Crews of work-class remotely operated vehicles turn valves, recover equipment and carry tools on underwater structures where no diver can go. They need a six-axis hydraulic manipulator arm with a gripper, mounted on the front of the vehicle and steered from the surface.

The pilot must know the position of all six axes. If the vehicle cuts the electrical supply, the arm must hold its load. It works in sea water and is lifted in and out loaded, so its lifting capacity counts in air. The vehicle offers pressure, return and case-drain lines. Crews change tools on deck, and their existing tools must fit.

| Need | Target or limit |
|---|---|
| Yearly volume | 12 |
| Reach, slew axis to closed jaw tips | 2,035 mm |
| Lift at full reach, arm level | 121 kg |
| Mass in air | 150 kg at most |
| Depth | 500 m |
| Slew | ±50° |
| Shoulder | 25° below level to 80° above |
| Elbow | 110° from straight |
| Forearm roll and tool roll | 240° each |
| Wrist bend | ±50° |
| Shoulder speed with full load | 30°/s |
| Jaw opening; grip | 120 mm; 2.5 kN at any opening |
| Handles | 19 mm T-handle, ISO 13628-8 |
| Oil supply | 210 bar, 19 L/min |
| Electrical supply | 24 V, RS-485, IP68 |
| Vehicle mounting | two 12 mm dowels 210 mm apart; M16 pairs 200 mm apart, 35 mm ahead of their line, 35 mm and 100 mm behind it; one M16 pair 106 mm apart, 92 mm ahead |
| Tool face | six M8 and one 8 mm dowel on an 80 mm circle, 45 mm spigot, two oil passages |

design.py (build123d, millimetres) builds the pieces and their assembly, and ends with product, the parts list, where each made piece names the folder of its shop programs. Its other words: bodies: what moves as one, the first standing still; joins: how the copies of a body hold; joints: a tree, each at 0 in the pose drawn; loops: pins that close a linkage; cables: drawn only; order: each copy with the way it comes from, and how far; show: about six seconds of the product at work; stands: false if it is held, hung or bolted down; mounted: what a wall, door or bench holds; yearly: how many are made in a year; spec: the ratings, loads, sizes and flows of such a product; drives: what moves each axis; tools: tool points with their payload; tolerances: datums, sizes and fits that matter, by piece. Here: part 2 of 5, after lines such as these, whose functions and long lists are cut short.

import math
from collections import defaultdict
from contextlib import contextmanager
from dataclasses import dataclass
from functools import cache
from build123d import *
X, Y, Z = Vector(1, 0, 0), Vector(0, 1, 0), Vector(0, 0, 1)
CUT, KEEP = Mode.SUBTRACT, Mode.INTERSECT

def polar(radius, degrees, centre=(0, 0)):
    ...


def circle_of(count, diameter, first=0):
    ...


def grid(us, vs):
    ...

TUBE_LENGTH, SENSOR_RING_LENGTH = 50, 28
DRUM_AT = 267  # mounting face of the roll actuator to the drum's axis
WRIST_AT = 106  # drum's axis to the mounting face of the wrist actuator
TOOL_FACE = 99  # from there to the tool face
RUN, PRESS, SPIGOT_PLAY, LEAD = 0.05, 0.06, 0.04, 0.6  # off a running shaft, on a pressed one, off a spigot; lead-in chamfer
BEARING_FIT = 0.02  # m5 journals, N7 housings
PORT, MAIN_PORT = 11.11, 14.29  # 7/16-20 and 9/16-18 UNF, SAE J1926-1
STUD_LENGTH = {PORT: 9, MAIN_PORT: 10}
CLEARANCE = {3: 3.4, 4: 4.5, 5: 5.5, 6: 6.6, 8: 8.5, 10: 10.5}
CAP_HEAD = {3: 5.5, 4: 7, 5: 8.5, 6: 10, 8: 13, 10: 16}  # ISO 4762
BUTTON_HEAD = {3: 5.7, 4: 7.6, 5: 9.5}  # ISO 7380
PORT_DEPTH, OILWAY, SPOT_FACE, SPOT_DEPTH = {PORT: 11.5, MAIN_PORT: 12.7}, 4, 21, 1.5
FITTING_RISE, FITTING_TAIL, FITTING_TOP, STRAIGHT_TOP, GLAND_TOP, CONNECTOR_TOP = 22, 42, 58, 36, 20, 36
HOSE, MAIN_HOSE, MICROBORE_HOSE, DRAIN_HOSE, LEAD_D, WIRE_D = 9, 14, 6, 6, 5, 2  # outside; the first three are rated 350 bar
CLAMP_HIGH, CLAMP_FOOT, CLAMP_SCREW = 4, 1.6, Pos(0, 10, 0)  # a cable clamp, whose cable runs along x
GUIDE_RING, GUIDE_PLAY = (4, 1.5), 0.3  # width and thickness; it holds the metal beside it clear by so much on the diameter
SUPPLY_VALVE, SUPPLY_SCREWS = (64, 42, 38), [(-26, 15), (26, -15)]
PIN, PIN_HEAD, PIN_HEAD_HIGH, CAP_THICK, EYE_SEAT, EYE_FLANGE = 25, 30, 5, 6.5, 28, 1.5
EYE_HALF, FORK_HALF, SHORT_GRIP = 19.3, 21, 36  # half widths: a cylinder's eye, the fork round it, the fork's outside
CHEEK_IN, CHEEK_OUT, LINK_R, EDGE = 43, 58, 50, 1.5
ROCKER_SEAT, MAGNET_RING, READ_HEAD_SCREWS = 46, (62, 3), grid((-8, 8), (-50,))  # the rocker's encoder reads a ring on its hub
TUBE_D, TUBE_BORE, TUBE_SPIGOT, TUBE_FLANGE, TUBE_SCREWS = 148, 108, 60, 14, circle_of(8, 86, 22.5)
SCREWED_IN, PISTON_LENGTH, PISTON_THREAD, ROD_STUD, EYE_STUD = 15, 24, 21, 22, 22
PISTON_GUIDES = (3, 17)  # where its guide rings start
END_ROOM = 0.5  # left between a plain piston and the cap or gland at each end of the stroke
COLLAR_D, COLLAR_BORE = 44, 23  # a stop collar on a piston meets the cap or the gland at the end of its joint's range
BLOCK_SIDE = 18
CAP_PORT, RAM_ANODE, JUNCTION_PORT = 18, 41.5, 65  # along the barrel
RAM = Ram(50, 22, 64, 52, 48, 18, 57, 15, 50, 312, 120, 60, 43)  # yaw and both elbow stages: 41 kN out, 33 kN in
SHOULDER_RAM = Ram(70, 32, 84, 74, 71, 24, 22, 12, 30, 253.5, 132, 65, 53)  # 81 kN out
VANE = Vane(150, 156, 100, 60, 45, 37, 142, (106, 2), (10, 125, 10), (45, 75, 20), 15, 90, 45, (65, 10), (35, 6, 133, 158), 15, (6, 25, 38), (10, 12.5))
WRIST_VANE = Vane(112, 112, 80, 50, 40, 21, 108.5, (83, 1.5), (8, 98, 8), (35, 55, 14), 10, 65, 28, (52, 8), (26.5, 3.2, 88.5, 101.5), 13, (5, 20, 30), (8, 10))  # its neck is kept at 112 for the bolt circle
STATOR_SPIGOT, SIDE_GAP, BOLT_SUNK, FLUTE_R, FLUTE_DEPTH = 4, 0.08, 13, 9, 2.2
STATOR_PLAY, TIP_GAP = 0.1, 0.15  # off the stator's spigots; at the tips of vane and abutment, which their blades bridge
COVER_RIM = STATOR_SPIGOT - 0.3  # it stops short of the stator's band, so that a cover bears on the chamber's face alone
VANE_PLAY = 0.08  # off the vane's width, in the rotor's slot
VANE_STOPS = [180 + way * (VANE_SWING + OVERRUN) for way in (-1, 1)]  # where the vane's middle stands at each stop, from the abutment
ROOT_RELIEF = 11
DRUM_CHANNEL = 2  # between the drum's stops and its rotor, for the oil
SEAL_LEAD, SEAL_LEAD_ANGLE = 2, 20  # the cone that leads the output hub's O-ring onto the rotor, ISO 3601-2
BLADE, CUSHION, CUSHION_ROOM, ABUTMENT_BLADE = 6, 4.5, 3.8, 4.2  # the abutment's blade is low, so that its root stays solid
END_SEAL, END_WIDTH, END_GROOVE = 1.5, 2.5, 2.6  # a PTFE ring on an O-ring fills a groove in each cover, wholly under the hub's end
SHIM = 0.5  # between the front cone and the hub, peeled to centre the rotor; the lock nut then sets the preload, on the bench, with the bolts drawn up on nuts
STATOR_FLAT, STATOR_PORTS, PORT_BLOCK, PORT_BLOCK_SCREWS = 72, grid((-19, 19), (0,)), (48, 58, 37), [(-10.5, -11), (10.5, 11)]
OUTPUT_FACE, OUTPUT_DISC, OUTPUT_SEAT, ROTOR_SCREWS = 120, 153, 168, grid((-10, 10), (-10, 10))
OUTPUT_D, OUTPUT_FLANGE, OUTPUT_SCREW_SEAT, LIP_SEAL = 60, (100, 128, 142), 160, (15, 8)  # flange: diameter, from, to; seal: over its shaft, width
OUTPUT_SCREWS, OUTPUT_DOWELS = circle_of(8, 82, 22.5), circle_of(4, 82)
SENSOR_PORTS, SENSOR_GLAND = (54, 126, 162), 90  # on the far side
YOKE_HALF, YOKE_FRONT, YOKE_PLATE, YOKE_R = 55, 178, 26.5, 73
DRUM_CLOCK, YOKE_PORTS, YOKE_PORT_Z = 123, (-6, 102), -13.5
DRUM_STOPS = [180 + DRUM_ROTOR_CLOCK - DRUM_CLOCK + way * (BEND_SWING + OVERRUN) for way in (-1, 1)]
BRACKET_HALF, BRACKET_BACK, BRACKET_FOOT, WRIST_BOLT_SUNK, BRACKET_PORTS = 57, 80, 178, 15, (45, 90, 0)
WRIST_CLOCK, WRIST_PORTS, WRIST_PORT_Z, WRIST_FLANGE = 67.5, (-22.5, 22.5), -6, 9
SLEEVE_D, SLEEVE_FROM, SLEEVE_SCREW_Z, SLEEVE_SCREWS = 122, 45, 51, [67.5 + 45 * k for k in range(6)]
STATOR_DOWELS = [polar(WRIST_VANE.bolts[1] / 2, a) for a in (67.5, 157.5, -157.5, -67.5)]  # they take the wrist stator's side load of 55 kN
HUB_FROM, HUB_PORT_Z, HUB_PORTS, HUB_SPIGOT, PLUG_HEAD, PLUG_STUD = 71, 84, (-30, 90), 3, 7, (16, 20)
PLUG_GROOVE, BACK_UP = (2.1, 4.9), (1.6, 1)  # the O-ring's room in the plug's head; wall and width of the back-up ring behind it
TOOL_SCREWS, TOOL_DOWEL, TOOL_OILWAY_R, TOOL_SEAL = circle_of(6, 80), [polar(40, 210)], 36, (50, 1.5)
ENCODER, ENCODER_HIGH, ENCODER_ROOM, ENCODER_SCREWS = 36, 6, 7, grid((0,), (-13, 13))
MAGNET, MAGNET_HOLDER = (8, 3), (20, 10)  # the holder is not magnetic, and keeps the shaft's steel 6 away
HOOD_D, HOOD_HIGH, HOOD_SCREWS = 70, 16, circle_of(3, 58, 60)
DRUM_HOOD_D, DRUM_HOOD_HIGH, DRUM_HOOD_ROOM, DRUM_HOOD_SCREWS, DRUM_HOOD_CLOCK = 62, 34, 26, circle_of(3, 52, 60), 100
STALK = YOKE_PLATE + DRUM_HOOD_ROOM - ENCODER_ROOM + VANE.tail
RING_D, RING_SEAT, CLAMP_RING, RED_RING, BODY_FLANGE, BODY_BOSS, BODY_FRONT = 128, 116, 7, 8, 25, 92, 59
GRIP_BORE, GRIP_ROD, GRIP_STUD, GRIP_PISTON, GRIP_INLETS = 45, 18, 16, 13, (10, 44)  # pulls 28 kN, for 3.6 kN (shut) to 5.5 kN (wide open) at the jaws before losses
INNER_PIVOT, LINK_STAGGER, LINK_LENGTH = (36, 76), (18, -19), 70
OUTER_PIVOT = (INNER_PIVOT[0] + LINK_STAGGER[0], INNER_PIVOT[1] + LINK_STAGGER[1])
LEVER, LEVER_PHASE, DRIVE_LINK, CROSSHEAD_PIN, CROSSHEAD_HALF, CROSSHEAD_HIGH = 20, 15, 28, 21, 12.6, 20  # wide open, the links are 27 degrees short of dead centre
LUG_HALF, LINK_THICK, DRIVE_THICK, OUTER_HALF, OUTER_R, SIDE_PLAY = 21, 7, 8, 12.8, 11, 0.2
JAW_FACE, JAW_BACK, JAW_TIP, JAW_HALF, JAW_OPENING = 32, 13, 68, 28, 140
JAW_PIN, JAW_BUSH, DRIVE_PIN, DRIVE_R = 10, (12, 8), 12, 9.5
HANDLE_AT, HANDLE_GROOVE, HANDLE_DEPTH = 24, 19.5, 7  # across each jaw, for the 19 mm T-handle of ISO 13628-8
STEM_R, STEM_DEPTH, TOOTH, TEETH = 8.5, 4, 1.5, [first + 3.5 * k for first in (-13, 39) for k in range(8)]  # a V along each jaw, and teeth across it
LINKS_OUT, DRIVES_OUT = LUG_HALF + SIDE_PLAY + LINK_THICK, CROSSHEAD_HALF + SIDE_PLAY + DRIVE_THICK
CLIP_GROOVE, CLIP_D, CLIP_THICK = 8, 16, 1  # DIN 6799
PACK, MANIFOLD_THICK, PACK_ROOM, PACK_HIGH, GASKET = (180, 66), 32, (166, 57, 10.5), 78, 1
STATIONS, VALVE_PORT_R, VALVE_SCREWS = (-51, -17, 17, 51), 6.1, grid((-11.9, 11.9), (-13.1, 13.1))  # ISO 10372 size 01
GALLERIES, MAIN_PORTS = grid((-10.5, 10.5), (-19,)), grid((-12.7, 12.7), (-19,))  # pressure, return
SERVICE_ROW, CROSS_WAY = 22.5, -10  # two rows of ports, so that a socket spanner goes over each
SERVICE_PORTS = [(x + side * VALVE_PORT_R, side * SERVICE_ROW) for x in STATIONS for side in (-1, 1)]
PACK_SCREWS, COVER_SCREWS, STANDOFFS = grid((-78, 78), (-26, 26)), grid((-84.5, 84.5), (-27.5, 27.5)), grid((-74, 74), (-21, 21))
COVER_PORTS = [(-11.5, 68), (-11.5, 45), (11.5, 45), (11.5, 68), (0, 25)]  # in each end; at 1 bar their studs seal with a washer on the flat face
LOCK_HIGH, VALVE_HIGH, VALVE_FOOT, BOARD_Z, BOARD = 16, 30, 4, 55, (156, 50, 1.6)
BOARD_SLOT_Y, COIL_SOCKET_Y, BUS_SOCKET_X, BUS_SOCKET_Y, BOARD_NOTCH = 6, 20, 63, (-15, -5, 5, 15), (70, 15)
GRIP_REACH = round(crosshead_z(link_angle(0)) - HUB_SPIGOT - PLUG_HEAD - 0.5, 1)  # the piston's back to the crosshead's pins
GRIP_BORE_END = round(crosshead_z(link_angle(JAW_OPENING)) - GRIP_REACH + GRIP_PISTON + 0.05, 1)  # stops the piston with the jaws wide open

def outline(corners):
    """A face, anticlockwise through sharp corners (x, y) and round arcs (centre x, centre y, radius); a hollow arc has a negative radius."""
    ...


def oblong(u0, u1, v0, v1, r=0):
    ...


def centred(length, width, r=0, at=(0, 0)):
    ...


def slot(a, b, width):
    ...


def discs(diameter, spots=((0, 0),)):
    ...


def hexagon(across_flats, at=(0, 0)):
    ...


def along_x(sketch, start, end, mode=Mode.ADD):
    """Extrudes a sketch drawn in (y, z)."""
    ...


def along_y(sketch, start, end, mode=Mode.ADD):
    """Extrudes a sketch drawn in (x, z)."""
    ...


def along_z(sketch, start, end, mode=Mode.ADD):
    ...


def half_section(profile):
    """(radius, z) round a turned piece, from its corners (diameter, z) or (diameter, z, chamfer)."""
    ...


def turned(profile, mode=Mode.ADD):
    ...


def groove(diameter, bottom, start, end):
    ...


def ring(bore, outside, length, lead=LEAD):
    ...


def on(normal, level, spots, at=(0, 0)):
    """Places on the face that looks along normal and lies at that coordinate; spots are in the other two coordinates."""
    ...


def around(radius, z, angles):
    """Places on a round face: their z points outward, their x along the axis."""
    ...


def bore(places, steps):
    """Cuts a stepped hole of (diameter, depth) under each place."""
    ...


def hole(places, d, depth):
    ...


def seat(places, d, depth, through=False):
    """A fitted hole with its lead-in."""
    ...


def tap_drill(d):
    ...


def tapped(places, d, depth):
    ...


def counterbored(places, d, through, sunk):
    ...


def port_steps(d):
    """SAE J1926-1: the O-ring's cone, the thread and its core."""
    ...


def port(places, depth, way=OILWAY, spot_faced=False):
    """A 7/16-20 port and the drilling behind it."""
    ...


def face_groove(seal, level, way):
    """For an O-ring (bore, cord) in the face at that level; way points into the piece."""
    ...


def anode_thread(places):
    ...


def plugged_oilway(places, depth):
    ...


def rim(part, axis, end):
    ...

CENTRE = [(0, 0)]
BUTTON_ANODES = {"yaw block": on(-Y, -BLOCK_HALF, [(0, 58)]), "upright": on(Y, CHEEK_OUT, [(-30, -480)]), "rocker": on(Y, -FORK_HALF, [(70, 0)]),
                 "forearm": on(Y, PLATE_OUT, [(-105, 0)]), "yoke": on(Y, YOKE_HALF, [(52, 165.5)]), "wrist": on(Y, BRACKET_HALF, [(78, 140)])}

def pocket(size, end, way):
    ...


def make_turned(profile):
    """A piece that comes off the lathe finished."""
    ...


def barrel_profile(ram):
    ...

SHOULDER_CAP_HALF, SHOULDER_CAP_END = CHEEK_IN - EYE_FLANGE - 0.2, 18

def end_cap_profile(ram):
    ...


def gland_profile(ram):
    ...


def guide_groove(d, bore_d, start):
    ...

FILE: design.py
def piston_profile(ram, cap_stop=0, rod_stop=0):
    """It runs on two guide rings. The plain mouth of its thread seals on an O-ring in the rod's relief."""
    d, mouth, end = ram.bore - GUIDE_PLAY, ram.rod_thread + 0.2, PISTON_LENGTH + rod_stop
    back, front = (guide_groove(d, ram.bore, z) for z in PISTON_GUIDES)
    cap_collar = [(COLLAR_D, -cap_stop, LEAD), (COLLAR_D, 0)] if cap_stop else []
    rod_collar = [(COLLAR_D, PISTON_LENGTH), (COLLAR_D, end, LEAD), (COLLAR_BORE, end, LEAD), (COLLAR_BORE, PISTON_LENGTH)] if rod_stop else []
    return [(ram.rod_thread, -cap_stop), *cap_collar, (d, 0, 1), *back, *groove(d, ram.bore - 6, PISTON_LENGTH / 2 - 2, PISTON_LENGTH / 2 + 2), *front, (d, PISTON_LENGTH, 1),
            *rod_collar, (mouth, PISTON_LENGTH, 0.3), (mouth, PISTON_THREAD), (ram.rod_thread, PISTON_THREAD)]


def make_piston(profile, spanner):
    with BuildPart() as part:
        turned(profile)
        hole(on(-Z, profile[0][1], circle_of(2, spanner)), 4, 4)  # for a pin spanner
    return part.part


def rod_length(ram):
    """From the piston's back to the eye's shoulder."""
    return ram.closed - ram.neck - SCREWED_IN - END_ROOM - ram.eye


def rod_profile(ram):
    """The shoulder's rod is tapped for its eye's stud; the others carry the stud."""
    d, thread, end = ram.rod - RUN, ram.rod_thread, rod_length(ram)
    tip = [(thread - 2.2, end), (thread - 2.2, end + 3), (thread, end + 3), (thread, end + ROD_STUD, 1), (0, end + ROD_STUD)] if ram is RAM else [(0, end)]
    return [(0, 1), (thread, 1, 1), (thread, PISTON_THREAD), (thread - 2.2, PISTON_THREAD), (thread - 2.2, PISTON_LENGTH), (d, PISTON_LENGTH, 0.3), (d, end, LEAD), *tip]


def make_shoulder_rod():
    with BuildPart() as part:
        turned(rod_profile(SHOULDER_RAM))
        tapped(on(Z, rod_length(SHOULDER_RAM), CENTRE), EYE_STUD, ROD_STUD + 2.5)
    return part.part


ROD_EYE_BLANK = [(0, -RAM.eye), (50, -RAM.eye, 1.5), (50, 25), (0, 25)]
SHOULDER_EYE_BLANK = [(0, -SHOULDER_RAM.eye - ROD_STUD), (EYE_STUD, -SHOULDER_RAM.eye - ROD_STUD, 1), *groove(EYE_STUD, EYE_STUD - 2.2, -SHOULDER_RAM.eye - 3, -SHOULDER_RAM.eye)[:3],
                      (64, -SHOULDER_RAM.eye), (64, 26), (0, 26)]
EYE_SHOULDER, CAP_EYE_R = 35, 25


def side_ports(ram, *along):
    return on(Y, BLOCK_SIDE, grid((ram.port_x,), along))


def make_barrel(ram):
    """Round, with a flat rib from which two port blocks rise."""
    radius, blend, top = ram.outside / 2, 10.5, ram.block
    x = math.sqrt((radius + blend) ** 2 - (BLOCK_SIDE + blend) ** 2) + 0.01
    wall = half_section([(ram.outside, ram.length), *barrel_profile(ram)[2:], (ram.outside, 0)])[1:-1]
    with BuildPart() as part:
        along_z(outline([(0, 0, radius), (x, -BLOCK_SIDE - blend, -blend), (top - 2, 2 - BLOCK_SIDE, 2), (top - 2, BLOCK_SIDE - 2, 2), (x, BLOCK_SIDE + blend, -blend)]), 0, ram.length)
        for start, end in ((-1, 7), (79, ram.length - 28)):
            along_x(oblong(-radius, radius, start, end), radius, top, CUT)
        bore(on(Z, ram.length, CENTRE), [(2 * r, ram.length - z) for r, z in wall])
        port(side_ports(ram, CAP_PORT, ram.rod_port), BLOCK_SIDE + 2)
        plugged_oilway(on(X, top, grid((0,), (CAP_PORT, ram.rod_port))), top - ram.bore / 2 + 5)
        anode_thread(side_ports(ram, RAM_ANODE))
        if ram is RAM:  # the oil crosses the block, on its way to the rod side
            port(side_ports(ram, JUNCTION_PORT) + on(-Y, -BLOCK_SIDE, [(ram.port_x, JUNCTION_PORT)]), BLOCK_SIDE + 2)
    return part.part


def make_end_cap():
    with BuildPart() as part:
        along_y(outline([(0, 0, CAP_EYE_R), (CAP_EYE_R + 1.5, EYE_SHOULDER), (-CAP_EYE_R - 1.5, EYE_SHOULDER)]), -EYE_HALF, EYE_HALF)
        along_z(discs(2 * RAM.outside), EYE_SHOULDER, 100)
        turned(end_cap_profile(RAM), KEEP)
        hole(on(-Y, -EYE_HALF, CENTRE), EYE_SEAT, 2 * EYE_HALF)
        bore(on(X, CAP_EYE_R - SPOT_DEPTH, CENTRE), [(15, -3), (15, 0), (6, 0), (6, 11)])
    return part.part


def make_shoulder_cap():
    end = SHOULDER_CAP_END
    with BuildPart() as part:
        along_y(outline([(0, 0, 26), (34.6, end - 8.5, -8.5), (50, end), (50, end + 3), (-50, end + 3), (-50, end), (-34.6, end - 8.5, -8.5)]), -SHOULDER_CAP_HALF, SHOULDER_CAP_HALF)
        along_z(discs(2 * SHOULDER_RAM.outside), end, 100)
        turned(end_cap_profile(SHOULDER_RAM), KEEP)
        seat(on(-Y, -SHOULDER_CAP_HALF, CENTRE), EYE_SEAT, 2 * SHOULDER_CAP_HALF, True)
    return part.part


def make_gland(ram):
    with BuildPart() as part:
        turned(gland_profile(ram))
        along_z(discs(9, circle_of(6, ram.outside + 2, 30)), 3, ram.gland, CUT)  # for a hook spanner
    return part.part


def make_rod_eye():
    with BuildPart() as part:
        along_y(outline([(0, 0, 24), (-25.5, -EYE_SHOULDER), (25.5, -EYE_SHOULDER)]), -EYE_HALF, EYE_HALF)
        along_z(discs(100), -60, -EYE_SHOULDER)
        turned(ROD_EYE_BLANK, KEEP)
        hole(on(-Y, -EYE_HALF, CENTRE), EYE_SEAT, 2 * EYE_HALF)
        tapped(on(-Z, -RAM.eye, CENTRE), RAM.rod_thread, ROD_STUD + 2.5)
    return part.part


def make_shoulder_eye():
    with BuildPart() as part:
        along_y(outline([(0, 0, CAP_EYE_R), (-18, -SHOULDER_RAM.eye), (18, -SHOULDER_RAM.eye)]), -EYE_HALF, EYE_HALF)
        along_z(discs(SHOULDER_RAM.rod), -60, -SHOULDER_RAM.eye)
        turned(SHOULDER_EYE_BLANK, KEEP)
        hole(on(-Y, -EYE_HALF, CENTRE), EYE_SEAT, 2 * EYE_HALF)
    return part.part


# ================================================================ vane actuators
def cover_profile(v, flange):
    """z = 0 is the chamber's side wall. A boss that sits in a bracket has an O-ring; the tool hub's lip seal runs on a plain one."""
    bore_d, boss, cup = v.journal + 0.2, v.boss - 2 * SPIGOT_PLAY, v.bearing[1] - BEARING_FIT
    seal = groove(boss, v.boss - 3.2, v.depth - 5.4, v.depth - 2.6) if flange == v.cover else []
    return [(v.outside, -COVER_RIM, LEAD), (v.outside, flange, LEAD), (boss, flange), *seal, (boss, v.depth, LEAD),
            (cup, v.depth, LEAD), (cup, v.wall), (v.bearing[1] - 8, v.wall), (v.bearing[1] - 8, v.wall - 1), (bore_d, v.wall - 1),
            *groove(bore_d, v.journal + 6, 6.5, 2.5), (bore_d, 0, 0.4), (v.spigot, 0), (v.spigot, -COVER_RIM, 0.3)]


def seal_grooves(v):
    face_groove(v.seal, 0, 1)
    along_z(discs(v.hub) - discs(v.hub - 2 * END_WIDTH), 0, END_GROOVE, CUT)


def end_seal_profile(v):
    return ring(v.hub - 2 * END_WIDTH + RUN, v.hub, END_SEAL, 0.1)


def stator_profile(v):
    half, spigot = v.width / 2, v.spigot - STATOR_PLAY
    return [(40, -half), (spigot, -half, 0.5), (spigot, STATOR_SPIGOT - half), (v.band, STATOR_SPIGOT - half, LEAD),
            (v.band, half - STATOR_SPIGOT, LEAD), (spigot, half - STATOR_SPIGOT), (spigot, half, 0.5), (40, half)]


def rotor_profile(v):
    cone, relief, (_, _, start, end) = v.journal + BEARING_FIT, v.tail + v.nut[1], v.square
    neck = round(cone - 2 * SEAL_LEAD * math.tan(math.radians(SEAL_LEAD_ANGLE)), 1)
    nose = [(cone, start - SEAL_LEAD), (neck, start), (neck, end, 1)] if v is VANE else [(cone, end, 1)]
    return [*reversed(pocket(MAGNET_HOLDER, v.tail, 1)), (v.journal, v.tail, 1), *groove(v.journal, v.journal - 2.2, relief, relief + 3)[:3], (cone, relief + 3),
            *groove(cone, v.hub, v.cover + SIDE_GAP, v.front - SIDE_GAP), *nose, (0, end)]


def square(v, over=0):
    return centred(v.square[0] + over, v.square[0] + over, v.square[1])


def stop_roots(v, stops):
    """The angles at which the two stops meet the bore."""
    corner = math.degrees(math.asin(2 * v.vane / v.bore))
    return stops[0] - corner, stops[1] + corner


def chamber(v, stops=VANE_STOPS):
    """The oil room between two stops, on which the vane's flanks land flat; the abutment's seal groove."""
    half, reach = v.width / 2, ((v.hub - v.vane) / 2, v.bore)
    first, last = ([polar(r, angle, polar(v.vane, angle + side)) for r in reach] for angle, side in zip(stops, (-90, 90)))
    between = [polar(v.bore, stops[0] + (stops[1] - stops[0]) * k / 4) for k in (1, 2, 3)]
    with BuildSketch(mode=Mode.PRIVATE) as room:
        Circle(v.bore / 2)
        add(outline([*first, *between, *reversed(last)]), mode=KEEP)
        add(discs(ROOT_RELIEF, [polar((v.bore - ROOT_RELIEF) / 2, angle) for angle in stop_roots(v, stops)]))
        Circle(v.hub / 2 + TIP_GAP)
    along_z(room.sketch, -half, half, CUT)
    along_z(slot((0, 0), (v.hub / 2 + ABUTMENT_BLADE + CUSHION_ROOM - BLADE / 2, 0), BLADE), -half, half, CUT)


def make_vane_cover():
    v = VANE
    with BuildPart() as part:
        turned(cover_profile(v, v.cover))
        seal_grooves(v)
        along_z(discs(2 * FLUTE_R, circle_of(v.bolts[0], v.outside + 2 * (FLUTE_R - FLUTE_DEPTH), 18)), -STATOR_SPIGOT, v.cover, CUT)
        counterbored(on(Z, v.cover, v.bolt_spots), v.bolts[2], v.cover + STATOR_SPIGOT, BOLT_SUNK)
    return part.part


def make_wrist_cover(flange, hole_d):
    with BuildPart() as part:
        turned(cover_profile(WRIST_VANE, flange))
        seal_grooves(WRIST_VANE)
        hole(on(Z, flange, WRIST_VANE.bolt_spots), hole_d, flange + STATOR_SPIGOT)
        hole(on(-Z, 0, STATOR_DOWELS), 6, flange)
    return part.part


def make_stator(stops=VANE_STOPS):
    v = VANE
    with BuildPart() as part:
        turned(stator_profile(v))
        chamber(v, stops)
        along_x(centred(v.band, v.band), STATOR_FLAT, v.band, CUT)
        hole(on(Z, v.width / 2, v.bolt_spots), CLEARANCE[v.bolts[2]], v.width)
        hole(on(X, STATOR_FLAT, STATOR_PORTS), OILWAY, 32)
        tapped(on(X, STATOR_FLAT, PORT_BLOCK_SCREWS), 6, 13)
    return part.part


def make_drum_stator():
    """Its stops stand closer. Each port opens into a pocket beside the abutment, from which the oil runs along the rotor to the vane."""
    v = VANE
    half, pockets = v.width / 2, stop_roots(v, VANE_STOPS)
    channel_end, _ = polar(v.hub / 2, pockets[0])
    with BuildPart() as part:
        add(make_stator(DRUM_STOPS))
        for angle in pockets:
            along_z(slot(polar(v.hub / 2, angle), polar((v.bore - ROOT_RELIEF) / 2, angle), ROOT_RELIEF), -half, half, CUT)
        along_z(discs(v.hub + 2 * DRUM_CHANNEL) & oblong(-v.bore, channel_end, -v.bore, v.bore), -half, half, CUT)
    return part.part


def make_wrist_stator():
    v = WRIST_VANE
    with BuildPart() as part:
        turned(stator_profile(v))
        chamber(v)
        hole(on(Z, v.width / 2, v.bolt_spots), CLEARANCE[v.bolts[2]], v.width)
        port(around(v.band / 2 - SPOT_DEPTH, WRIST_PORT_Z, WRIST_PORTS), 19, spot_faced=True)
        tapped(around(v.band / 2, SLEEVE_SCREW_Z - v.middle, SLEEVE_SCREWS), 5, 9)
        hole(on(Z, v.width / 2, STATOR_DOWELS) + on(-Z, -v.width / 2, STATOR_DOWELS), 6, 6)
    return part.part


def make_rotor(v):
    _, _, start, end = v.square
    drain = v.front + v.wall - 1.5
    with BuildPart() as part:
        turned(rotor_profile(v))
        along_z(discs(v.hub) - square(v, BEARING_FIT), start, end, CUT)
        along_z(oblong(v.slot_floor, v.hub, -v.vane, v.vane), v.cover, v.front, CUT)
        tapped(on(X, v.slot_floor, v.screw_spots, (0, v.middle)), v.screw[0], 2 * v.screw[0])
        hole(on(-Z, v.tail, [(-v.drain[1], 0)]), v.drain[0], drain - v.tail + 3)  # joins the front bearing's room to the rear one
        hole(on(-X, -v.journal / 2 - 1, [(0, drain)]), 3, v.journal / 2 + 1 - v.drain[1])
        if v is VANE:
            tapped(on(Z, end, ROTOR_SCREWS), 8, 17)
        else:
            tapped(on(Z, end, CENTRE), PLUG_STUD[0], PLUG_STUD[1] + 1)
    return part.part


def make_vane(v):
    """One piece, so that the far row of screws holds it against tipping."""
    half, tip, flank = v.width / 2 - SIDE_GAP, v.bore / 2 - TIP_GAP, v.vane - VANE_PLAY / 2
    d, _, seat_r = v.screw
    with BuildPart() as part:
        along_z(discs(2 * tip) & oblong(v.slot_floor, v.bore, -flank, flank), -half, half)
        along_z(slot((v.hub / 2 + BLADE / 2, 0), (v.bore, 0), BLADE), -half, half, CUT)
        along_x(Sketch() + [slot((y, z), (2 * y, z), CAP_HEAD[d] + 0.5) for y, z in v.screw_spots], seat_r, v.bore, CUT)
        hole(on(X, seat_r, v.screw_spots), CLEARANCE[d], seat_r - v.slot_floor)
    return part.part


def make_seal_blade(v, high):
    with BuildPart() as part:
        along_z(oblong(0, high, 0.02 - BLADE / 2, BLADE / 2 - 0.02), -v.width / 2, v.width / 2)
        chamfer(part.edges().filter_by(Axis.Z), 0.5)
    return part.part


def make_port_block():
    high, wide, thick = PORT_BLOCK
    with BuildPart() as part:
        along_x(centred(wide, thick, 4), 0, high)
        chamfer(rim(part, Axis.X, -1), EDGE)
        port(on(X, high, STATOR_PORTS), high, 5)
        hole(on(-X, 0, STATOR_PORTS), 9.5, 1.15)
        counterbored(on(X, high, PORT_BLOCK_SCREWS), 6, high, 9)
    return part.part


OUTPUT_FROM = VANE.shim_at + SHIM
OUTPUT_HUB = [(VANE.pilot, OUTPUT_FROM, LEAD), (OUTPUT_D - SPIGOT_PLAY, OUTPUT_FROM, 1), (OUTPUT_D - SPIGOT_PLAY, OUTPUT_FLANGE[1]), *[(OUTPUT_FLANGE[0], z, LEAD) for z in OUTPUT_FLANGE[1:]],
              (OUTPUT_D - SPIGOT_PLAY, OUTPUT_FLANGE[2]), (OUTPUT_D - SPIGOT_PLAY, OUTPUT_SEAT, 1), (0, OUTPUT_SEAT), (0, VANE.square[3]), (33, VANE.square[3]),
              (33, VANE.square[2] + 0.5), (VANE.pilot, VANE.square[2] + 0.5), *groove(VANE.pilot, VANE.journal + 3.2, OUTPUT_FROM + 6.4, OUTPUT_FROM + 3.6)]
TUBE_BACK = -SENSOR_RING_LENGTH - TUBE_LENGTH
BARREL_TUBE = [(44, TUBE_BACK - 4), (TUBE_SPIGOT - SPIGOT_PLAY, TUBE_BACK - 4, LEAD), (TUBE_SPIGOT - SPIGOT_PLAY, TUBE_BACK), (TUBE_D, TUBE_BACK, 1), (TUBE_D, -SENSOR_RING_LENGTH, LEAD),
               (TUBE_BORE, -SENSOR_RING_LENGTH, LEAD), (TUBE_BORE, TUBE_BACK + TUBE_FLANGE), (44, TUBE_BACK + TUBE_FLANGE)]
SENSOR_FLOOR = VANE.tail - ENCODER_ROOM
SENSOR_RING = [(0, -SENSOR_RING_LENGTH - 3), (TUBE_BORE - SPIGOT_PLAY, -SENSOR_RING_LENGTH - 3, LEAD), (TUBE_BORE - SPIGOT_PLAY, -SENSOR_RING_LENGTH), (TUBE_D, -SENSOR_RING_LENGTH, LEAD),
               (TUBE_D, 0, LEAD), (VANE.boss, 0, 1), (VANE.boss, -8.5), (70, -8.5), (70, SENSOR_FLOOR), (0, SENSOR_FLOOR)]


def sensor_ports(angles):
    return around(TUBE_D / 2 - SPOT_DEPTH, SENSOR_FLOOR + ENCODER_HIGH / 2, angles)


def make_barrel_tube():
    with BuildPart() as part:
        turned(BARREL_TUBE)
        hole(on(Z, TUBE_BACK + TUBE_FLANGE, TUBE_SCREWS), CLEARANCE[10], TUBE_FLANGE)
        tapped(on(Z, -SENSOR_RING_LENGTH, VANE.bolt_spots), 10, 20)
    return part.part


def make_sensor_ring():
    with BuildPart() as part:
        turned(SENSOR_RING)
        hole(on(Z, 0, VANE.bolt_spots), CLEARANCE[10], SENSOR_RING_LENGTH)
        tapped([Rot(0, 0, SENSOR_GLAND) * p for p in on(Z, SENSOR_FLOOR, ENCODER_SCREWS)], 3, 5)
        port(sensor_ports([*SENSOR_PORTS, SENSOR_GLAND]), 40, 5.5, True)
    return part.part


def make_output_hub():
    """Pressed on the rotor's pilot and square and drawn against its end. It backs the front bearing and carries the lip seal."""
    _, back, face = OUTPUT_FLANGE
    with BuildPart() as part:
        turned(OUTPUT_HUB)
        along_z(square(VANE), *VANE.square[2:], CUT)
        hole(on(Z, OUTPUT_SEAT, ROTOR_SCREWS), CLEARANCE[8], OUTPUT_SEAT - VANE.square[3])
        hole(on(Z, face, OUTPUT_SCREWS), 8, face - back)
        seat(on(Z, face, OUTPUT_DOWELS), 8, face - back)
    return part.part


def hub_socket(outer_face):
    """Where a bracket sits on an output hub: room for the flange, the pilot, four dowels and eight screws."""
    flange, _, face = OUTPUT_FLANGE
    hole(on(-Z, OUTPUT_FACE, CENTRE), flange + 2, face - OUTPUT_FACE)
    seat(on(-Z, face, CENTRE), OUTPUT_D, OUTPUT_SEAT + 0.5 - face)
    bore(on(Z, outer_face, CENTRE), [(56, 0), (48, 4), (48, outer_face - OUTPUT_SEAT)])
    seat(on(-Z, face, OUTPUT_DOWELS), 8, 11)
    counterbored(on(Z, outer_face, OUTPUT_SCREWS), 8, outer_face - face, outer_face - OUTPUT_SCREW_SEAT)


DRUM_ON_YOKE = Plane((VANE.middle, 0, DRUM_AT), x_dir=Z, z_dir=-X).location
DRUM_HOOD_PLACE = Rot(0, 0, DRUM_HOOD_CLOCK) * Pos(0, 0, -YOKE_PLATE) * Rot(180, 0, 0)
WRIST_ON_BRACKET = Plane((WRIST_AT, 0, VANE.middle), x_dir=-Z, z_dir=X).location
WRIST_FLOOR = WRIST_VANE.tail - ENCODER_ROOM


def make_yoke():
    """The L from the barrel's rotor over the drum."""
    top = VANE.middle + YOKE_PLATE
    with BuildPart() as part:
        along_z(outline([(top, -YOKE_HALF), (top, YOKE_HALF), (0, 0, YOKE_HALF)]), OUTPUT_DISC, YOKE_FRONT)
        along_x(outline([(-YOKE_HALF, OUTPUT_DISC), (YOKE_HALF, OUTPUT_DISC), (YOKE_HALF + 20, YOKE_FRONT + 2, -20), (0, DRUM_AT, YOKE_R),
                         (-YOKE_HALF - 20, YOKE_FRONT + 2, -20)]), VANE.middle, top)
        chamfer(rim(part, Axis.X, -1).sort_by(Axis.Z)[1:], 2)
        split(bisect_by=Plane((top - 10, 0, OUTPUT_DISC), z_dir=(2, 0, -1)), keep=Keep.BOTTOM)
        along_z(discs(VANE.outside), OUTPUT_FACE, OUTPUT_DISC)
        hub_socket(YOKE_FRONT)
        anode_thread(BUTTON_ANODES["yoke"])
        bore([DRUM_ON_YOKE], [(VANE.boss + 2, 0), (VANE.boss, 1), (VANE.boss, 8.5), (70, 8.5), (70, 17), (20, 17), (20, YOKE_PLATE)])
        hole([DRUM_ON_YOKE * Rot(0, 0, DRUM_CLOCK) * p for p in on(Z, 0, VANE.bolt_spots)], 10, YOKE_PLATE)
        tapped([DRUM_ON_YOKE * DRUM_HOOD_PLACE * p for p in on(Z, 0, DRUM_HOOD_SCREWS)], 4, 6.2)
        port([DRUM_ON_YOKE * p for p in around(YOKE_R - SPOT_DEPTH, YOKE_PORT_Z, YOKE_PORTS)], 40, spot_faced=True)
    return part.part


def bracket_ports():
    return around(BRACKET_HALF - SPOT_DEPTH, WRIST_FLOOR + ENCODER_HIGH / 2, BRACKET_PORTS)


def make_wrist_bracket():
    """The L from the drum's rotor to the wrist."""
    radius, blend = VANE.outside / 2, 10.5
    x = math.sqrt((radius + blend) ** 2 - (BRACKET_HALF + blend) ** 2) + 0.01
    with BuildPart() as part:
        along_y(outline([(-80, OUTPUT_FACE), (BRACKET_BACK, OUTPUT_FACE), (BRACKET_BACK, -10), (WRIST_AT, -10), (WRIST_AT - 28, BRACKET_FOOT - 28, 28),
                         (-80, BRACKET_FOOT)]), -BRACKET_HALF, BRACKET_HALF)
        chamfer([e for end in (0, -1) for e in rim(part, Axis.Y, end) if e.center().X > WRIST_AT - 10 or e.center().Z > BRACKET_FOOT - 10], 4)
        along_z(slot((0, 0), (200, 0), 2 * BRACKET_HALF), -20, 200, KEEP)
        along_x(slot((0, VANE.middle), (0, 300), 2 * BRACKET_HALF), -100, 200, KEEP)
        along_z(outline([(0, 0, radius), (x, -BRACKET_HALF - blend, -blend), (BRACKET_BACK, -BRACKET_HALF), (BRACKET_BACK, BRACKET_HALF),
                         (x, BRACKET_HALF + blend, -blend)]), OUTPUT_FACE, OUTPUT_DISC)
        hub_socket(BRACKET_FOOT)
        anode_thread(BUTTON_ANODES["wrist"])
        bore([WRIST_ON_BRACKET], [(WRIST_VANE.boss + 2, 0), (WRIST_VANE.boss, 1), (WRIST_VANE.boss, 7.5), (56, 7.5), (56, -WRIST_FLOOR)])
        tapped([WRIST_ON_BRACKET * Rot(0, 0, BRACKET_PORTS[0]) * p for p in on(Z, WRIST_FLOOR, ENCODER_SCREWS)], 3, 5)
        counterbored([WRIST_ON_BRACKET * Rot(0, 0, WRIST_CLOCK) * p for p in on(-Z, BRACKET_BACK - WRIST_AT, WRIST_VANE.bolt_spots)], 8, WRIST_AT - BRACKET_BACK, WRIST_BOLT_SUNK)
        port([WRIST_ON_BRACKET * p for p in bracket_ports()], 30, 5.5, True)
    return part.part


WRIST_SLEEVE = ring(WRIST_VANE.outside + 0.2, SLEEVE_D, HUB_FROM - 1 - SLEEVE_FROM, 1)
HUB_BACK, HUB_END, HUB_ROOM = WRIST_VANE.shim_at + SHIM, TOOL_FACE + HUB_SPIGOT, WRIST_VANE.boss + 2
TOOL_HUB = [(WRIST_VANE.boss + LIP_SEAL[0], HUB_FROM, LEAD), (SLEEVE_D, HUB_FROM, LEAD), (SLEEVE_D, TOOL_FACE, 0.4), (GRIP_BORE - SPIGOT_PLAY, TOOL_FACE),
            (GRIP_BORE - SPIGOT_PLAY, HUB_END, 0.3), (25, HUB_END), (25, WRIST_VANE.square[2]), (WRIST_VANE.pilot, WRIST_VANE.square[2]), (WRIST_VANE.pilot, HUB_BACK, 0.3),
            (HUB_ROOM, HUB_BACK), (HUB_ROOM, HUB_FROM + LIP_SEAL[1]), (WRIST_VANE.boss + LIP_SEAL[0], HUB_FROM + LIP_SEAL[1])]
# Its stud clamps the hub against the rotor's shoulder; its head closes the gripper's cylinder
CYLINDER_PLUG = [(0, 0), (GRIP_BORE - 0.1, 0, LEAD), *groove(GRIP_BORE - 0.1, GRIP_BORE - 2 * BACK_UP[0], PLUG_GROOVE[0], PLUG_GROOVE[1] + BACK_UP[1]), (GRIP_BORE - 0.1, PLUG_HEAD, 0.3),
                 *groove(PLUG_STUD[0], PLUG_STUD[0] - 2, PLUG_HEAD, PLUG_HEAD + 3)[1:], (PLUG_STUD[0], PLUG_HEAD + PLUG_STUD[1], 1), (0, PLUG_HEAD + PLUG_STUD[1])]

CLAMP_RING_PROFILE, RED_RING_PROFILE = ring(RING_SEAT, RING_D, CLAMP_RING), ring(RING_SEAT, RING_D, RED_RING)


def make_wrist_sleeve():
    with BuildPart() as part:
        turned(WRIST_SLEEVE)
        hole(around(SLEEVE_D / 2, SLEEVE_SCREW_Z - SLEEVE_FROM, SLEEVE_SCREWS), CLEARANCE[5], 8)
    return part.part


def make_tool_hub():
    """Pressed on the pilot and square of the wrist's rotor; takes the gripper's two hoses."""
    v = WRIST_VANE
    with BuildPart() as part:
        turned(TOOL_HUB)
        along_z(discs(HUB_ROOM) - discs(44), HUB_BACK, v.front + v.depth + 1, CUT)
        along_z(square(v), v.square[2], HUB_END, CUT)
        tapped(on(Z, TOOL_FACE, TOOL_SCREWS), 8, 12)
        seat(on(Z, TOOL_FACE, TOOL_DOWEL), 8, 9.5)
        face_groove(TOOL_SEAL, TOOL_FACE, -1)
        port(around(SLEEVE_D / 2 - SPOT_DEPTH, HUB_PORT_Z, HUB_PORTS), 24, 5, True)
        hole(on(Z, TOOL_FACE, [polar(TOOL_OILWAY_R + 2, a) for a in HUB_PORTS]), OILWAY, TOOL_FACE - HUB_PORT_Z)
    return part.part


# ================================================================ encoder hoods
PIVOT_HOOD = [(0, ENCODER_ROOM), (ENCODER + 2, ENCODER_ROOM), (ENCODER + 2, 0.5), (48, 0.5), (48, 0), (HOOD_D, 0, 0.4), (HOOD_D, HOOD_HIGH, 1), (0, HOOD_HIGH)]
DRUM_HOOD = [(0, DRUM_HOOD_ROOM), (ENCODER + 2, DRUM_HOOD_ROOM), (ENCODER + 2, 1.5), (44.2, 1.5), (44.2, 0), (DRUM_HOOD_D, 0, 0.4), (DRUM_HOOD_D, DRUM_HOOD_HIGH, 0.6), (0, DRUM_HOOD_HIGH)]
HOLDER_PLUG = [(0, -MAGNET_HOLDER[1]), (MAGNET_HOLDER[0] - RUN, -MAGNET_HOLDER[1], 0.5), (MAGNET_HOLDER[0] - RUN, 0, 0.5)]
HOLDER_PROFILE, MAGNET_STALK = HOLDER_PLUG + pocket(MAGNET, 0, -1), HOLDER_PLUG + [(14, 0), (14, STALK, 0.5), *pocket(MAGNET, STALK, -1)]


def make_pivot_hood():
    with BuildPart() as part:
        turned(PIVOT_HOOD)
        along_z(oblong(0, HOOD_D, -3.5, 3.5), 0, ENCODER_ROOM, CUT)
        tapped(on(-Z, ENCODER_ROOM, ENCODER_SCREWS), 3, 5)
        counterbored(on(Z, HOOD_HIGH, HOOD_SCREWS), 4, HOOD_HIGH, 4)
    return part.part


def drum_hood_port():
    return around(DRUM_HOOD_D / 2 - SPOT_DEPTH, DRUM_HOOD_ROOM - ENCODER_HIGH / 2, (0,))


def make_drum_hood():
    with BuildPart() as part:
        turned(DRUM_HOOD)
        tapped(on(-Z, DRUM_HOOD_ROOM, ENCODER_SCREWS), 3, 5)
        counterbored(on(Z, DRUM_HOOD_HIGH, DRUM_HOOD_SCREWS), 4, DRUM_HOOD_HIGH, 4)
        bore(drum_hood_port(), [(18, -3), (18, 0), (PORT, 0), (PORT, 7.5), (tap_drill(PORT), 7.5), (tap_drill(PORT), 9.5), (5.5, 9.5), (5.5, 13)])
    return part.part


# ================================================================ gripper
ROD_GUIDE, ROD_SEAL, PISTON_SEAL, PISTON_GUIDE = GRIP_BORE_END + 1.3, BODY_FRONT - 4, 3.8, 7.2  # a guide ring's start, a seal's middle
GRIPPER_BLANK = [(GRIP_BORE, 0, LEAD), (RING_SEAT - 0.1, 0, LEAD), (RING_SEAT - 0.1, CLAMP_RING + RED_RING), (RING_D, CLAMP_RING + RED_RING, LEAD), (RING_D, BODY_FLANGE + 2),
                 (140, 50), (140, INNER_PIVOT[1] + 11), (44, INNER_PIVOT[1] + 11), (44, BODY_FRONT), (GRIP_ROD + GUIDE_PLAY, BODY_FRONT, 0.4),
                 *groove(GRIP_ROD + GUIDE_PLAY, GRIP_ROD + 6, ROD_SEAL + 2, ROD_SEAL - 2),
                 *groove(GRIP_ROD + GUIDE_PLAY, GRIP_ROD + 2 * GUIDE_RING[1], ROD_GUIDE + GUIDE_RING[0], ROD_GUIDE), (GRIP_ROD + GUIDE_PLAY, GRIP_BORE_END), (GRIP_BORE, GRIP_BORE_END)]
GRIP_SHOULDER, GRIP_LAND = GRIP_REACH - CROSSHEAD_HIGH / 2, GRIP_BORE - GUIDE_PLAY
STUD_NECK, STUD_RELIEF = 13.4, 3.5  # the thread's relief lies under its root, so the crosshead runs home to the shoulder
JAW_PISTON = [(0, 0), (GRIP_LAND, 0, 0.4), *groove(GRIP_LAND, GRIP_BORE - 6, PISTON_SEAL - 2, PISTON_SEAL + 2), *guide_groove(GRIP_LAND, GRIP_BORE, PISTON_GUIDE),
              (GRIP_LAND, GRIP_PISTON - 0.5, 0.3), (32, GRIP_PISTON - 0.5), (32, GRIP_PISTON), (GRIP_ROD - RUN, GRIP_PISTON), (GRIP_ROD - RUN, GRIP_SHOULDER, 0.3),
              (STUD_NECK, GRIP_SHOULDER, 0.6), (STUD_NECK, GRIP_SHOULDER + STUD_RELIEF, 0.4), (GRIP_STUD, GRIP_SHOULDER + STUD_RELIEF),
              (GRIP_STUD, GRIP_SHOULDER + CROSSHEAD_HIGH, 1), (0, GRIP_SHOULDER + CROSSHEAD_HIGH)]
CLIP_PINS = {"Jaw pin": JAW_PIN, "Lever pin": DRIVE_PIN}


def clip_pin_profile(d):
    end = -2 * LINKS_OUT - 0.1
    return [(0, end - 3), (d - RUN, end - 3, 0.5), *groove(d - RUN, CLIP_GROOVE, end - CLIP_THICK - 0.05, end), (d - RUN, 0), (d + 5, 0), (d + 5, 2.5, 0.6), (0, 2.5)]


OUTER_PIN = [(0, -2 * LUG_HALF), (JAW_PIN - RUN, -2 * LUG_HALF, LEAD), (JAW_PIN - RUN, 0, LEAD), (0, 0)]
PIN_FLAT = 0.6
# Pressed in the crosshead; the drive links turn on its ends
CROSSHEAD_PIN_PROFILE = [(0, -DRIVES_OUT), (DRIVE_PIN - RUN, -DRIVES_OUT, LEAD), *groove(DRIVE_PIN - RUN, DRIVE_PIN + PRESS / 2, -CROSSHEAD_HALF, CROSSHEAD_HALF),
                         (DRIVE_PIN - RUN, DRIVES_OUT, LEAD), (0, DRIVES_OUT)]


def make_outer_pin():
    with BuildPart() as part:
        turned(OUTER_PIN)
        along_x(centred(JAW_PIN, 7, at=(0, -LUG_HALF)), JAW_PIN / 2 - PIN_FLAT, JAW_PIN, CUT)  # for the set screw
    return part.part


def make_gripper_body():
    blend, reach = 8.5, RING_D / 2 + 8
    x = math.sqrt((BODY_BOSS / 2 + blend) ** 2 - (LUG_HALF + blend) ** 2) + 0.01
    half = [(x, -LUG_HALF - blend, -blend), (reach, -LUG_HALF), (reach, LUG_HALF), (x, LUG_HALF + blend, -blend), (0, 0, BODY_BOSS / 2)]
    lug = outline([(INNER_PIVOT[0] - 9, BODY_FLANGE), (OUTER_PIVOT[0] + 12, BODY_FLANGE), (*OUTER_PIVOT, 12), (INNER_PIVOT[0] + 1, INNER_PIVOT[1], 10)])
    fork = OUTER_HALF + SIDE_PLAY
    with BuildPart() as part:
        along_z(outline(half + [(-c[0], -c[1], *c[2:]) for c in half]) & centred(2 * OUTER_PIVOT[0], RING_D), BODY_FLANGE, BODY_FRONT)
        along_z(discs(2 * reach), -1, BODY_FLANGE)
        along_y(lug + lug.mirror(Plane.YZ), -LUG_HALF, LUG_HALF)
        turned(GRIPPER_BLANK, KEEP)
        along_z(centred(2 * reach, 2 * fork), BODY_FRONT, 90, CUT)
        for side in (-1, 1):
            along_z(centred(60, 2 * fork, 6.5, (side * 60, 0)), OUTER_PIVOT[1] - OUTER_R - 5, BODY_FRONT, CUT)
            hole(on(-Y, -RING_D / 2, [(side * x, z) for x, z in (INNER_PIVOT, OUTER_PIVOT)]), JAW_BUSH[0], RING_D)
        counterbored(on(Z, BODY_FRONT, TOOL_SCREWS), 8, BODY_FRONT, BODY_FRONT - BODY_FLANGE)
        along_z(Sketch() + [slot((u, v), (2 * u, 2 * v), CAP_HEAD[8] + 1) for u, v in TOOL_SCREWS if abs(v) > LUG_HALF], BODY_FLANGE, BODY_FRONT, CUT)
        seat(on(-Z, 0, TOOL_DOWEL), 8, 8)
        for angle, inlet, outside in zip(HUB_PORTS, GRIP_INLETS, (RING_SEAT, BODY_BOSS)):
            hole(on(-Z, 0, [polar(TOOL_OILWAY_R, angle)]), 12, 1.15)
            hole(on(-Z, 0, [polar(TOOL_OILWAY_R - 2, angle)]), 4.2, inlet + 1.5)
            plugged_oilway(around(outside / 2, inlet, (angle,)), (outside - GRIP_BORE) / 2 + 0.5)
    return part.part


def make_crosshead():
    with BuildPart() as part:
        along_y(slot((-CROSSHEAD_PIN, 0), (CROSSHEAD_PIN, 0), CROSSHEAD_HIGH), -CROSSHEAD_HALF, CROSSHEAD_HALF)
        seat(on(-Y, -CROSSHEAD_HALF, grid((-CROSSHEAD_PIN, CROSSHEAD_PIN), (0,))), DRIVE_PIN, 2 * CROSSHEAD_HALF, True)
        hole(on(Z, CROSSHEAD_HIGH / 2, CENTRE), GRIP_STUD, CROSSHEAD_HIGH)
    return part.part


def make_drive_link():
    """Waisted, to pass the body's lug."""
    waist = 20
    x = math.sqrt((DRIVE_R + waist) ** 2 - (DRIVE_LINK / 2) ** 2) + 0.01
    with BuildPart() as part:
        along_y(outline([(0, 0, DRIVE_R), (x, DRIVE_LINK / 2, -waist), (0, DRIVE_LINK, DRIVE_R), (-x, DRIVE_LINK / 2, -waist)]), -DRIVE_THICK / 2, DRIVE_THICK / 2)
        seat(on(-Y, -DRIVE_THICK / 2, grid((0,), (0, DRIVE_LINK))), DRIVE_PIN, DRIVE_THICK, True)
    return part.part


LEVER_PIN = polar(LEVER, 180 + LEVER_PHASE)


def make_inner_link():
    with BuildPart() as part:
        along_y(outline([(0, 0, 11), (0, LINK_LENGTH, 10), (-18.4, 13, -7.5), (*LEVER_PIN, 10)]), -LINK_THICK / 2, LINK_THICK / 2)
        seat(on(-Y, -LINK_THICK / 2, [(0, 0), (0, LINK_LENGTH)]), JAW_PIN, LINK_THICK, True)
        seat(on(-Y, -LINK_THICK / 2, [LEVER_PIN]), DRIVE_PIN, LINK_THICK, True)
    return part.part


def make_outer_link():
    with BuildPart() as part:
        along_y(slot((0, 0), (0, LINK_LENGTH), 2 * OUTER_R), -OUTER_HALF, OUTER_HALF)
        along_x(centred(18, 38, 4.5, (0, LINK_LENGTH / 2)), OUTER_R - 2, OUTER_R, CUT)
        seat(on(-Y, -OUTER_HALF, grid((0,), (0, LINK_LENGTH))), JAW_PIN, 2 * OUTER_HALF, True)
        hole(on(X, OUTER_R, grid((0,), (0, LINK_LENGTH))), 6, OUTER_R)
    return part.part


def make_jaw():
    """Drawn about its inner pin."""
    fork, shoulder, face = OUTER_HALF + SIDE_PLAY, 11, -JAW_FACE
    root = (face + STEM_DEPTH - STEM_R, 0)
    flank = polar(12, 120, polar(STEM_R, 30, root))
    with BuildPart() as part:
        along_y(outline([(face, JAW_TIP), (face, -16), (*LINK_STAGGER, 11), (JAW_BACK + 6, -1.5, -6), (JAW_BACK, 12), (7.5, 33.5, -12), (face + 7, JAW_TIP)]), -JAW_HALF, JAW_HALF)
        plan = [(LUG_HALF, -40), (LUG_HALF, shoulder), (JAW_HALF, shoulder), (JAW_HALF, 38), (11, JAW_TIP)]
        along_x(outline(plan + [(-y, z) for y, z in reversed(plan)]), -40, 40, KEEP)
        along_z(oblong(face + 10, 50, -fork, fork, 4.5), -40, LINK_STAGGER[1] + OUTER_R + 1, CUT)
        seat(on(-Y, -LUG_HALF, [(0, 0), LINK_STAGGER]), JAW_BUSH[0], 2 * LUG_HALF, True)
        along_y(discs(HANDLE_GROOVE, [(face + HANDLE_DEPTH - HANDLE_GROOVE / 2, HANDLE_AT)]), -JAW_HALF, JAW_HALF, CUT)
        along_z(outline([(*root, STEM_R), flank, (flank[0], -flank[1])]), -40, JAW_TIP, CUT)
        along_y(Sketch() + [outline([(face + TOOTH, z), (face - 0.1, z + TOOTH + 0.1), (face - 0.1, z - TOOTH - 0.1)]) for z in TEETH], -JAW_HALF, JAW_HALF, CUT)
    return part.part


# ================================================================ valve pack
def service_ports():
    return on(-Z, -MANIFOLD_THICK, SERVICE_PORTS)


def cross_ways(side):
    """The plugged drillings that lead from the valves, over a gallery, to one row of service ports."""
    return on(Y * side, side * PACK[1] / 2, [(x, CROSS_WAY) for x, y in SERVICE_PORTS if y * side > 0])


def make_manifold():
    length, width = PACK
    with BuildPart() as part:
        along_z(centred(length, width, 4), -MANIFOLD_THICK, 0)
        hole(on(X, length / 2, GALLERIES), 8, length)
        bore(on(X, length / 2, MAIN_PORTS) + on(-X, -length / 2, MAIN_PORTS), port_steps(MAIN_PORT))
        hole(on(Z, 0, grid(STATIONS, (-VALVE_PORT_R, VALVE_PORT_R))), 3.5, 22)
        hole(on(Z, 0, [(x, 0) for x, _ in SERVICE_PORTS]), 3.5, 2.5 - CROSS_WAY)
        for side in (-1, 1):
            plugged_oilway(cross_ways(side), width / 2 + 2.5)
        port(service_ports(), MANIFOLD_THICK + CROSS_WAY + 0.5, 3.5)
        tapped([p for x in STATIONS for p in on(Z, 0, VALVE_SCREWS, (x, 0))], 4, 6.2)
        tapped(on(Z, 0, COVER_SCREWS), 5, 13)
        tapped(on(Z, 0, STANDOFFS), 3, 7)
        tapped(on(-Z, -MANIFOLD_THICK, PACK_SCREWS), 6, 10)
    return part.part


def make_pack_cover():
    top = GASKET + PACK_HIGH
    with BuildPart() as part:
        along_z(centred(*PACK, 4), GASKET, top)
        chamfer(rim(part, Axis.Z, -1), 1)
        along_z(centred(*PACK_ROOM), GASKET, top - 4, CUT)
        hole(on(Z, top, COVER_SCREWS), CLEARANCE[5], PACK_HIGH)
        hole(on(X, PACK[0] / 2, COVER_PORTS) + on(-X, -PACK[0] / 2, COVER_PORTS), PORT, 12)
    return part.part


def make_pack_gasket():
    with BuildPart() as part:
        along_z(centred(*PACK, 4) - centred(*PACK_ROOM) - discs(CLEARANCE[5], COVER_SCREWS), 0, 1.2 * GASKET)  # squeezed by a sixth
    return part.part


def make_valve_board():
    length, width, thick = BOARD
    with BuildPart() as part:
        along_z(centred(length, width) - discs(3.2, STANDOFFS) - discs(8, grid(STATIONS, (BOARD_SLOT_Y,))), 0, thick)
        for end in (-1, 1):  # the lower connectors' wires come up here
            along_z(centred(length - 2 * BOARD_NOTCH[0], 2 * BOARD_NOTCH[1], at=(end * length / 2, 0)), 0, thick, CUT)
    return part.part


# ================================================================ bought parts
def make_screw(kind, d, length):
    with BuildPart() as part:
        shank = [(0, -length), (d, -length, 0.1 * d)]
        if kind == "ISO4762":
            head = [(d, 0), (CAP_HEAD[d], 0), (CAP_HEAD[d], d, 0.1 * d), (0, d)]
        elif kind == "ISO7380":
            head = [(d, 0), (BUTTON_HEAD[d], 0), (BUTTON_HEAD[d], 0.1 * d), (1.5 * d, 0.35 * d), (0.8 * d, 0.55 * d), (0, 0.55 * d)]
        elif kind == "ISO10642":
            head = [(d, -0.62 * d), (2.24 * d, 0), (0, 0)]
        else:
            head = [(d, 0), (0, 0)]
        turned(shank + head)
        top = head[-1][1]
        along_z(hexagon((0.8 if kind == "ISO4762" else 0.55) * d), top - 0.45 * d, top, CUT)
    return part.part


def make_dowel(d, length):
    return make_turned([(0, 0), (d, 0, 1), (d, length, 1), (0, length)])


def make_o_ring(bore_d, cord):
    with BuildPart() as part:
        Torus((bore_d + cord) / 2, cord / 2)
    return part.part


def make_pressure_seal(d):
    """A polyurethane ring for a groove 3 deep and 4 wide on the diameter d; it is squeezed by 0.5."""
    return make_turned([(d - 0.5, -1.7, 1), (d + 6.5, -1.7, 1), (d + 6.5, 1.7, 1), (d - 0.5, 1.7, 1)])


def make_guide_ring(d):
    """A split strip that lies on the diameter d."""
    width, thick = GUIDE_RING
    with BuildPart() as part:
        turned(ring(d, d + 2 * thick, width, 0.2))
        along_z(oblong(0, d, -1, 1), 0, width, CUT)
    return part.part


def make_back_up_ring(d):
    """A scarf-cut ring that lies in a bore of the diameter d."""
    wall, width = BACK_UP
    with BuildPart() as part:
        along_z(discs(d) - discs(d - 2 * wall), 0, width)
        along_x(slot((-2 * width, -width / 2), (2 * width, 1.5 * width), 0.1), 0, d, CUT)
    return part.part


def make_lip_seal(d):
    """Its open side, at z = 0, faces the oil."""
    outside, width = d + LIP_SEAL[0], LIP_SEAL[1]
    return make_turned([(outside - 3, 0), (outside, 0, 0.4), (outside, width), (d + 2, width), (d - 0.4, 3), (d + 2, 2), (d + 4, width - 2), (outside - 3, width - 2)])


def make_bearing_cone(v):
    d, outside, width = v.bearing
    small, large = d + 0.45 * (outside - d), d + 0.75 * (outside - d)
    return make_turned([(d, 0, 0.6), (small, 0), (large, 0.78 * width), (large - 2, width), (d, width, 0.6)])


def make_bearing_cup(v):
    d, outside, width = v.bearing
    small, large = d + 0.45 * (outside - d), d + 0.75 * (outside - d)
    return make_turned([(small + 0.06, 0), (outside, 0, 0.6), (outside, 0.78 * width, 0.3), (large + 0.06, 0.78 * width)])


def make_lock_nut(v):
    outside, width = v.nut
    with BuildPart() as part:
        turned([(v.journal, 0), (outside, 0, 0.5), (outside, width, 3), (v.journal, width)])
        along_z(Sketch() + [centred(5, 5, at=p) for p in circle_of(4, outside)], 0, width, CUT)
    return part.part


def make_clip():
    with BuildPart() as part:
        along_z(discs(CLIP_D) - discs(CLIP_GROOVE) - oblong(0, CLIP_D, -0.4 * CLIP_GROOVE, 0.4 * CLIP_GROOVE), 0, CLIP_THICK)
    return part.part


def make_cable_clamp():
    with BuildPart() as part:
        along_x(discs(2 * CLAMP_HIGH, [(0, CLAMP_HIGH)]) + oblong(0, 15, 0, CLAMP_FOOT) - discs(LEAD_D + 0.2, [(0, CLAMP_HIGH)]), -5, 5)
        hole([CLAMP_SCREW * Pos(0, 0, CLAMP_FOOT)], CLEARANCE[4], CLAMP_FOOT)
    return part.part


def make_fitting(thread=PORT, hose=HOSE, sideways=True, top=0):
    """A swivel hose end: a stud, and a crimped tail to the side, on top, or both."""
    body, way = thread + 3, 0.45 * thread
    with BuildPart() as part:
        along_z(discs(thread), -STUD_LENGTH[thread], FITTING_RISE)
        along_z(hexagon(body), 0, 6)
        if top:
            along_z(discs(hose + 3), FITTING_RISE - 8, top)
        if sideways:
            along_z(centred(body - 1, body - 1, 2), FITTING_RISE - body / 2, FITTING_RISE + body / 2)
            along_x(discs(hose + 2, [(0, FITTING_RISE)]), 0, FITTING_TAIL)
            along_x(hexagon(body, (0, FITTING_RISE)), 10, 19)
            along_x(discs(way - 0.5, [(0, FITTING_RISE)]), 0, FITTING_TAIL, CUT)
        else:
            along_z(hexagon(body), top - 20, top - 12)
        along_z(discs(way), -STUD_LENGTH[thread], top or FITTING_RISE + 3, CUT)
    return part.part


ADAPTOR_TOP, PUSH_IN_TOP = 34, 15
PUSH_IN = [(4, -6), (8, -6), (8, 0), (16, 0, 2), (16, PUSH_IN_TOP, 3), (4, PUSH_IN_TOP)]


def make_drain_adaptor():
    with BuildPart() as part:
        along_z(discs(PORT), -STUD_LENGTH[PORT], ADAPTOR_TOP)
        along_z(hexagon(14), 0, 13)
        along_z(hexagon(15), 19, ADAPTOR_TOP)
        bore(on(Z, ADAPTOR_TOP, CENTRE), [(8, 0), (8, 8), (4, 8), (4, ADAPTOR_TOP + STUD_LENGTH[PORT])])
    return part.part


def make_plug(thread):
    with BuildPart() as part:
        turned([(0, -STUD_LENGTH[thread]), (thread, -STUD_LENGTH[thread]), (thread, 0), (thread + 3, 0), (thread + 3, 3, 0.6), (0, 3)])
        along_z(hexagon(5), -1, 3, CUT)
    return part.part


def make_cable_gland(top=GLAND_TOP, body=12):
    with BuildPart() as part:
        turned([(LEAD_D + 0.2, -7), (PORT, -7), (PORT, 0), (body, 0), (body, top, 2), (LEAD_D + 0.2, top)])
        along_z(hexagon(14), 0, 6)
    return part.part


def make_grease_nipple():
    with BuildPart() as part:
        turned([(2, -6), (6, -6), (6, 0), (11, 0), (11, 38), (5, 41), (6.5, 45), (4, 48), (2, 48)])
        along_z(hexagon(12), 0, 8)
    return part.part


def make_encoder():
    """A potted puck; z = 0 is its back, and its lead leaves along +x."""
    with BuildPart() as part:
        along_z(discs(ENCODER), 0, ENCODER_HIGH)
        counterbored(on(Z, ENCODER_HIGH, ENCODER_SCREWS), 3, ENCODER_HIGH, 4)
    return part.part


def make_magnet():
    d, length = MAGNET
    return make_turned([(0, -length), (d - RUN, -length, 0.5), (d - RUN, 0), (0, 0)])


READ_HEAD_END, READ_HEAD_HIGH = -60, 8


def make_read_head():
    """Drawn about the shaft's axis; its tongue lies 0.6 from the magnet ring's face."""
    with BuildPart() as part:
        along_z(oblong(-12, 12, READ_HEAD_END, -25, 2), 0, 3.5)
        along_z(oblong(-12, 12, READ_HEAD_END, -41, 2), 0, READ_HEAD_HIGH)
        counterbored(on(Z, READ_HEAD_HIGH, READ_HEAD_SCREWS), 3, READ_HEAD_HIGH, 4)
    return part.part


def make_relief_valve():
    with BuildPart() as part:
        turned([(0, 0), (OILWAY, 0), (OILWAY, -STUD_LENGTH[PORT]), (PORT, -STUD_LENGTH[PORT]), (PORT, 0), (13, 0), (13, 7, 1), (0, 7)])
        along_z(hexagon(14), 0, 5)
        hole(on(Z, 7, CENTRE), 6, 2)
    return part.part


def make_lock_valve():
    with BuildPart() as part:
        along_z(centred(32, 46, 2) - discs(CLEARANCE[4], VALVE_SCREWS) - discs(3.5, circle_of(4, 2 * VALVE_PORT_R)), 0, LOCK_HIGH)
    return part.part


def make_servo_valve():
    with BuildPart() as part:
        along_z(centred(32, 41, 2) - discs(CLEARANCE[4], VALVE_SCREWS), 0, VALVE_FOOT)
        along_z(centred(32, 18, 2), VALVE_FOOT, VALVE_FOOT + 12)
        along_z(discs(24), VALVE_FOOT, VALVE_HIGH)
        hole(on(-Z, 0, circle_of(4, 2 * VALVE_PORT_R)), 3.5, 3)
    return part.part


COIL_X, COIL_TOP = -15, 80
SUPPLY_INLET, SUPPLY_OUTLET, SUPPLY_TANK = on(X, SUPPLY_VALVE[0] / 2, [(0, 12)]) + on(Z, SUPPLY_VALVE[2], [(14, 0)]) + on(Y, SUPPLY_VALVE[1] / 2, [(-8, 14)])
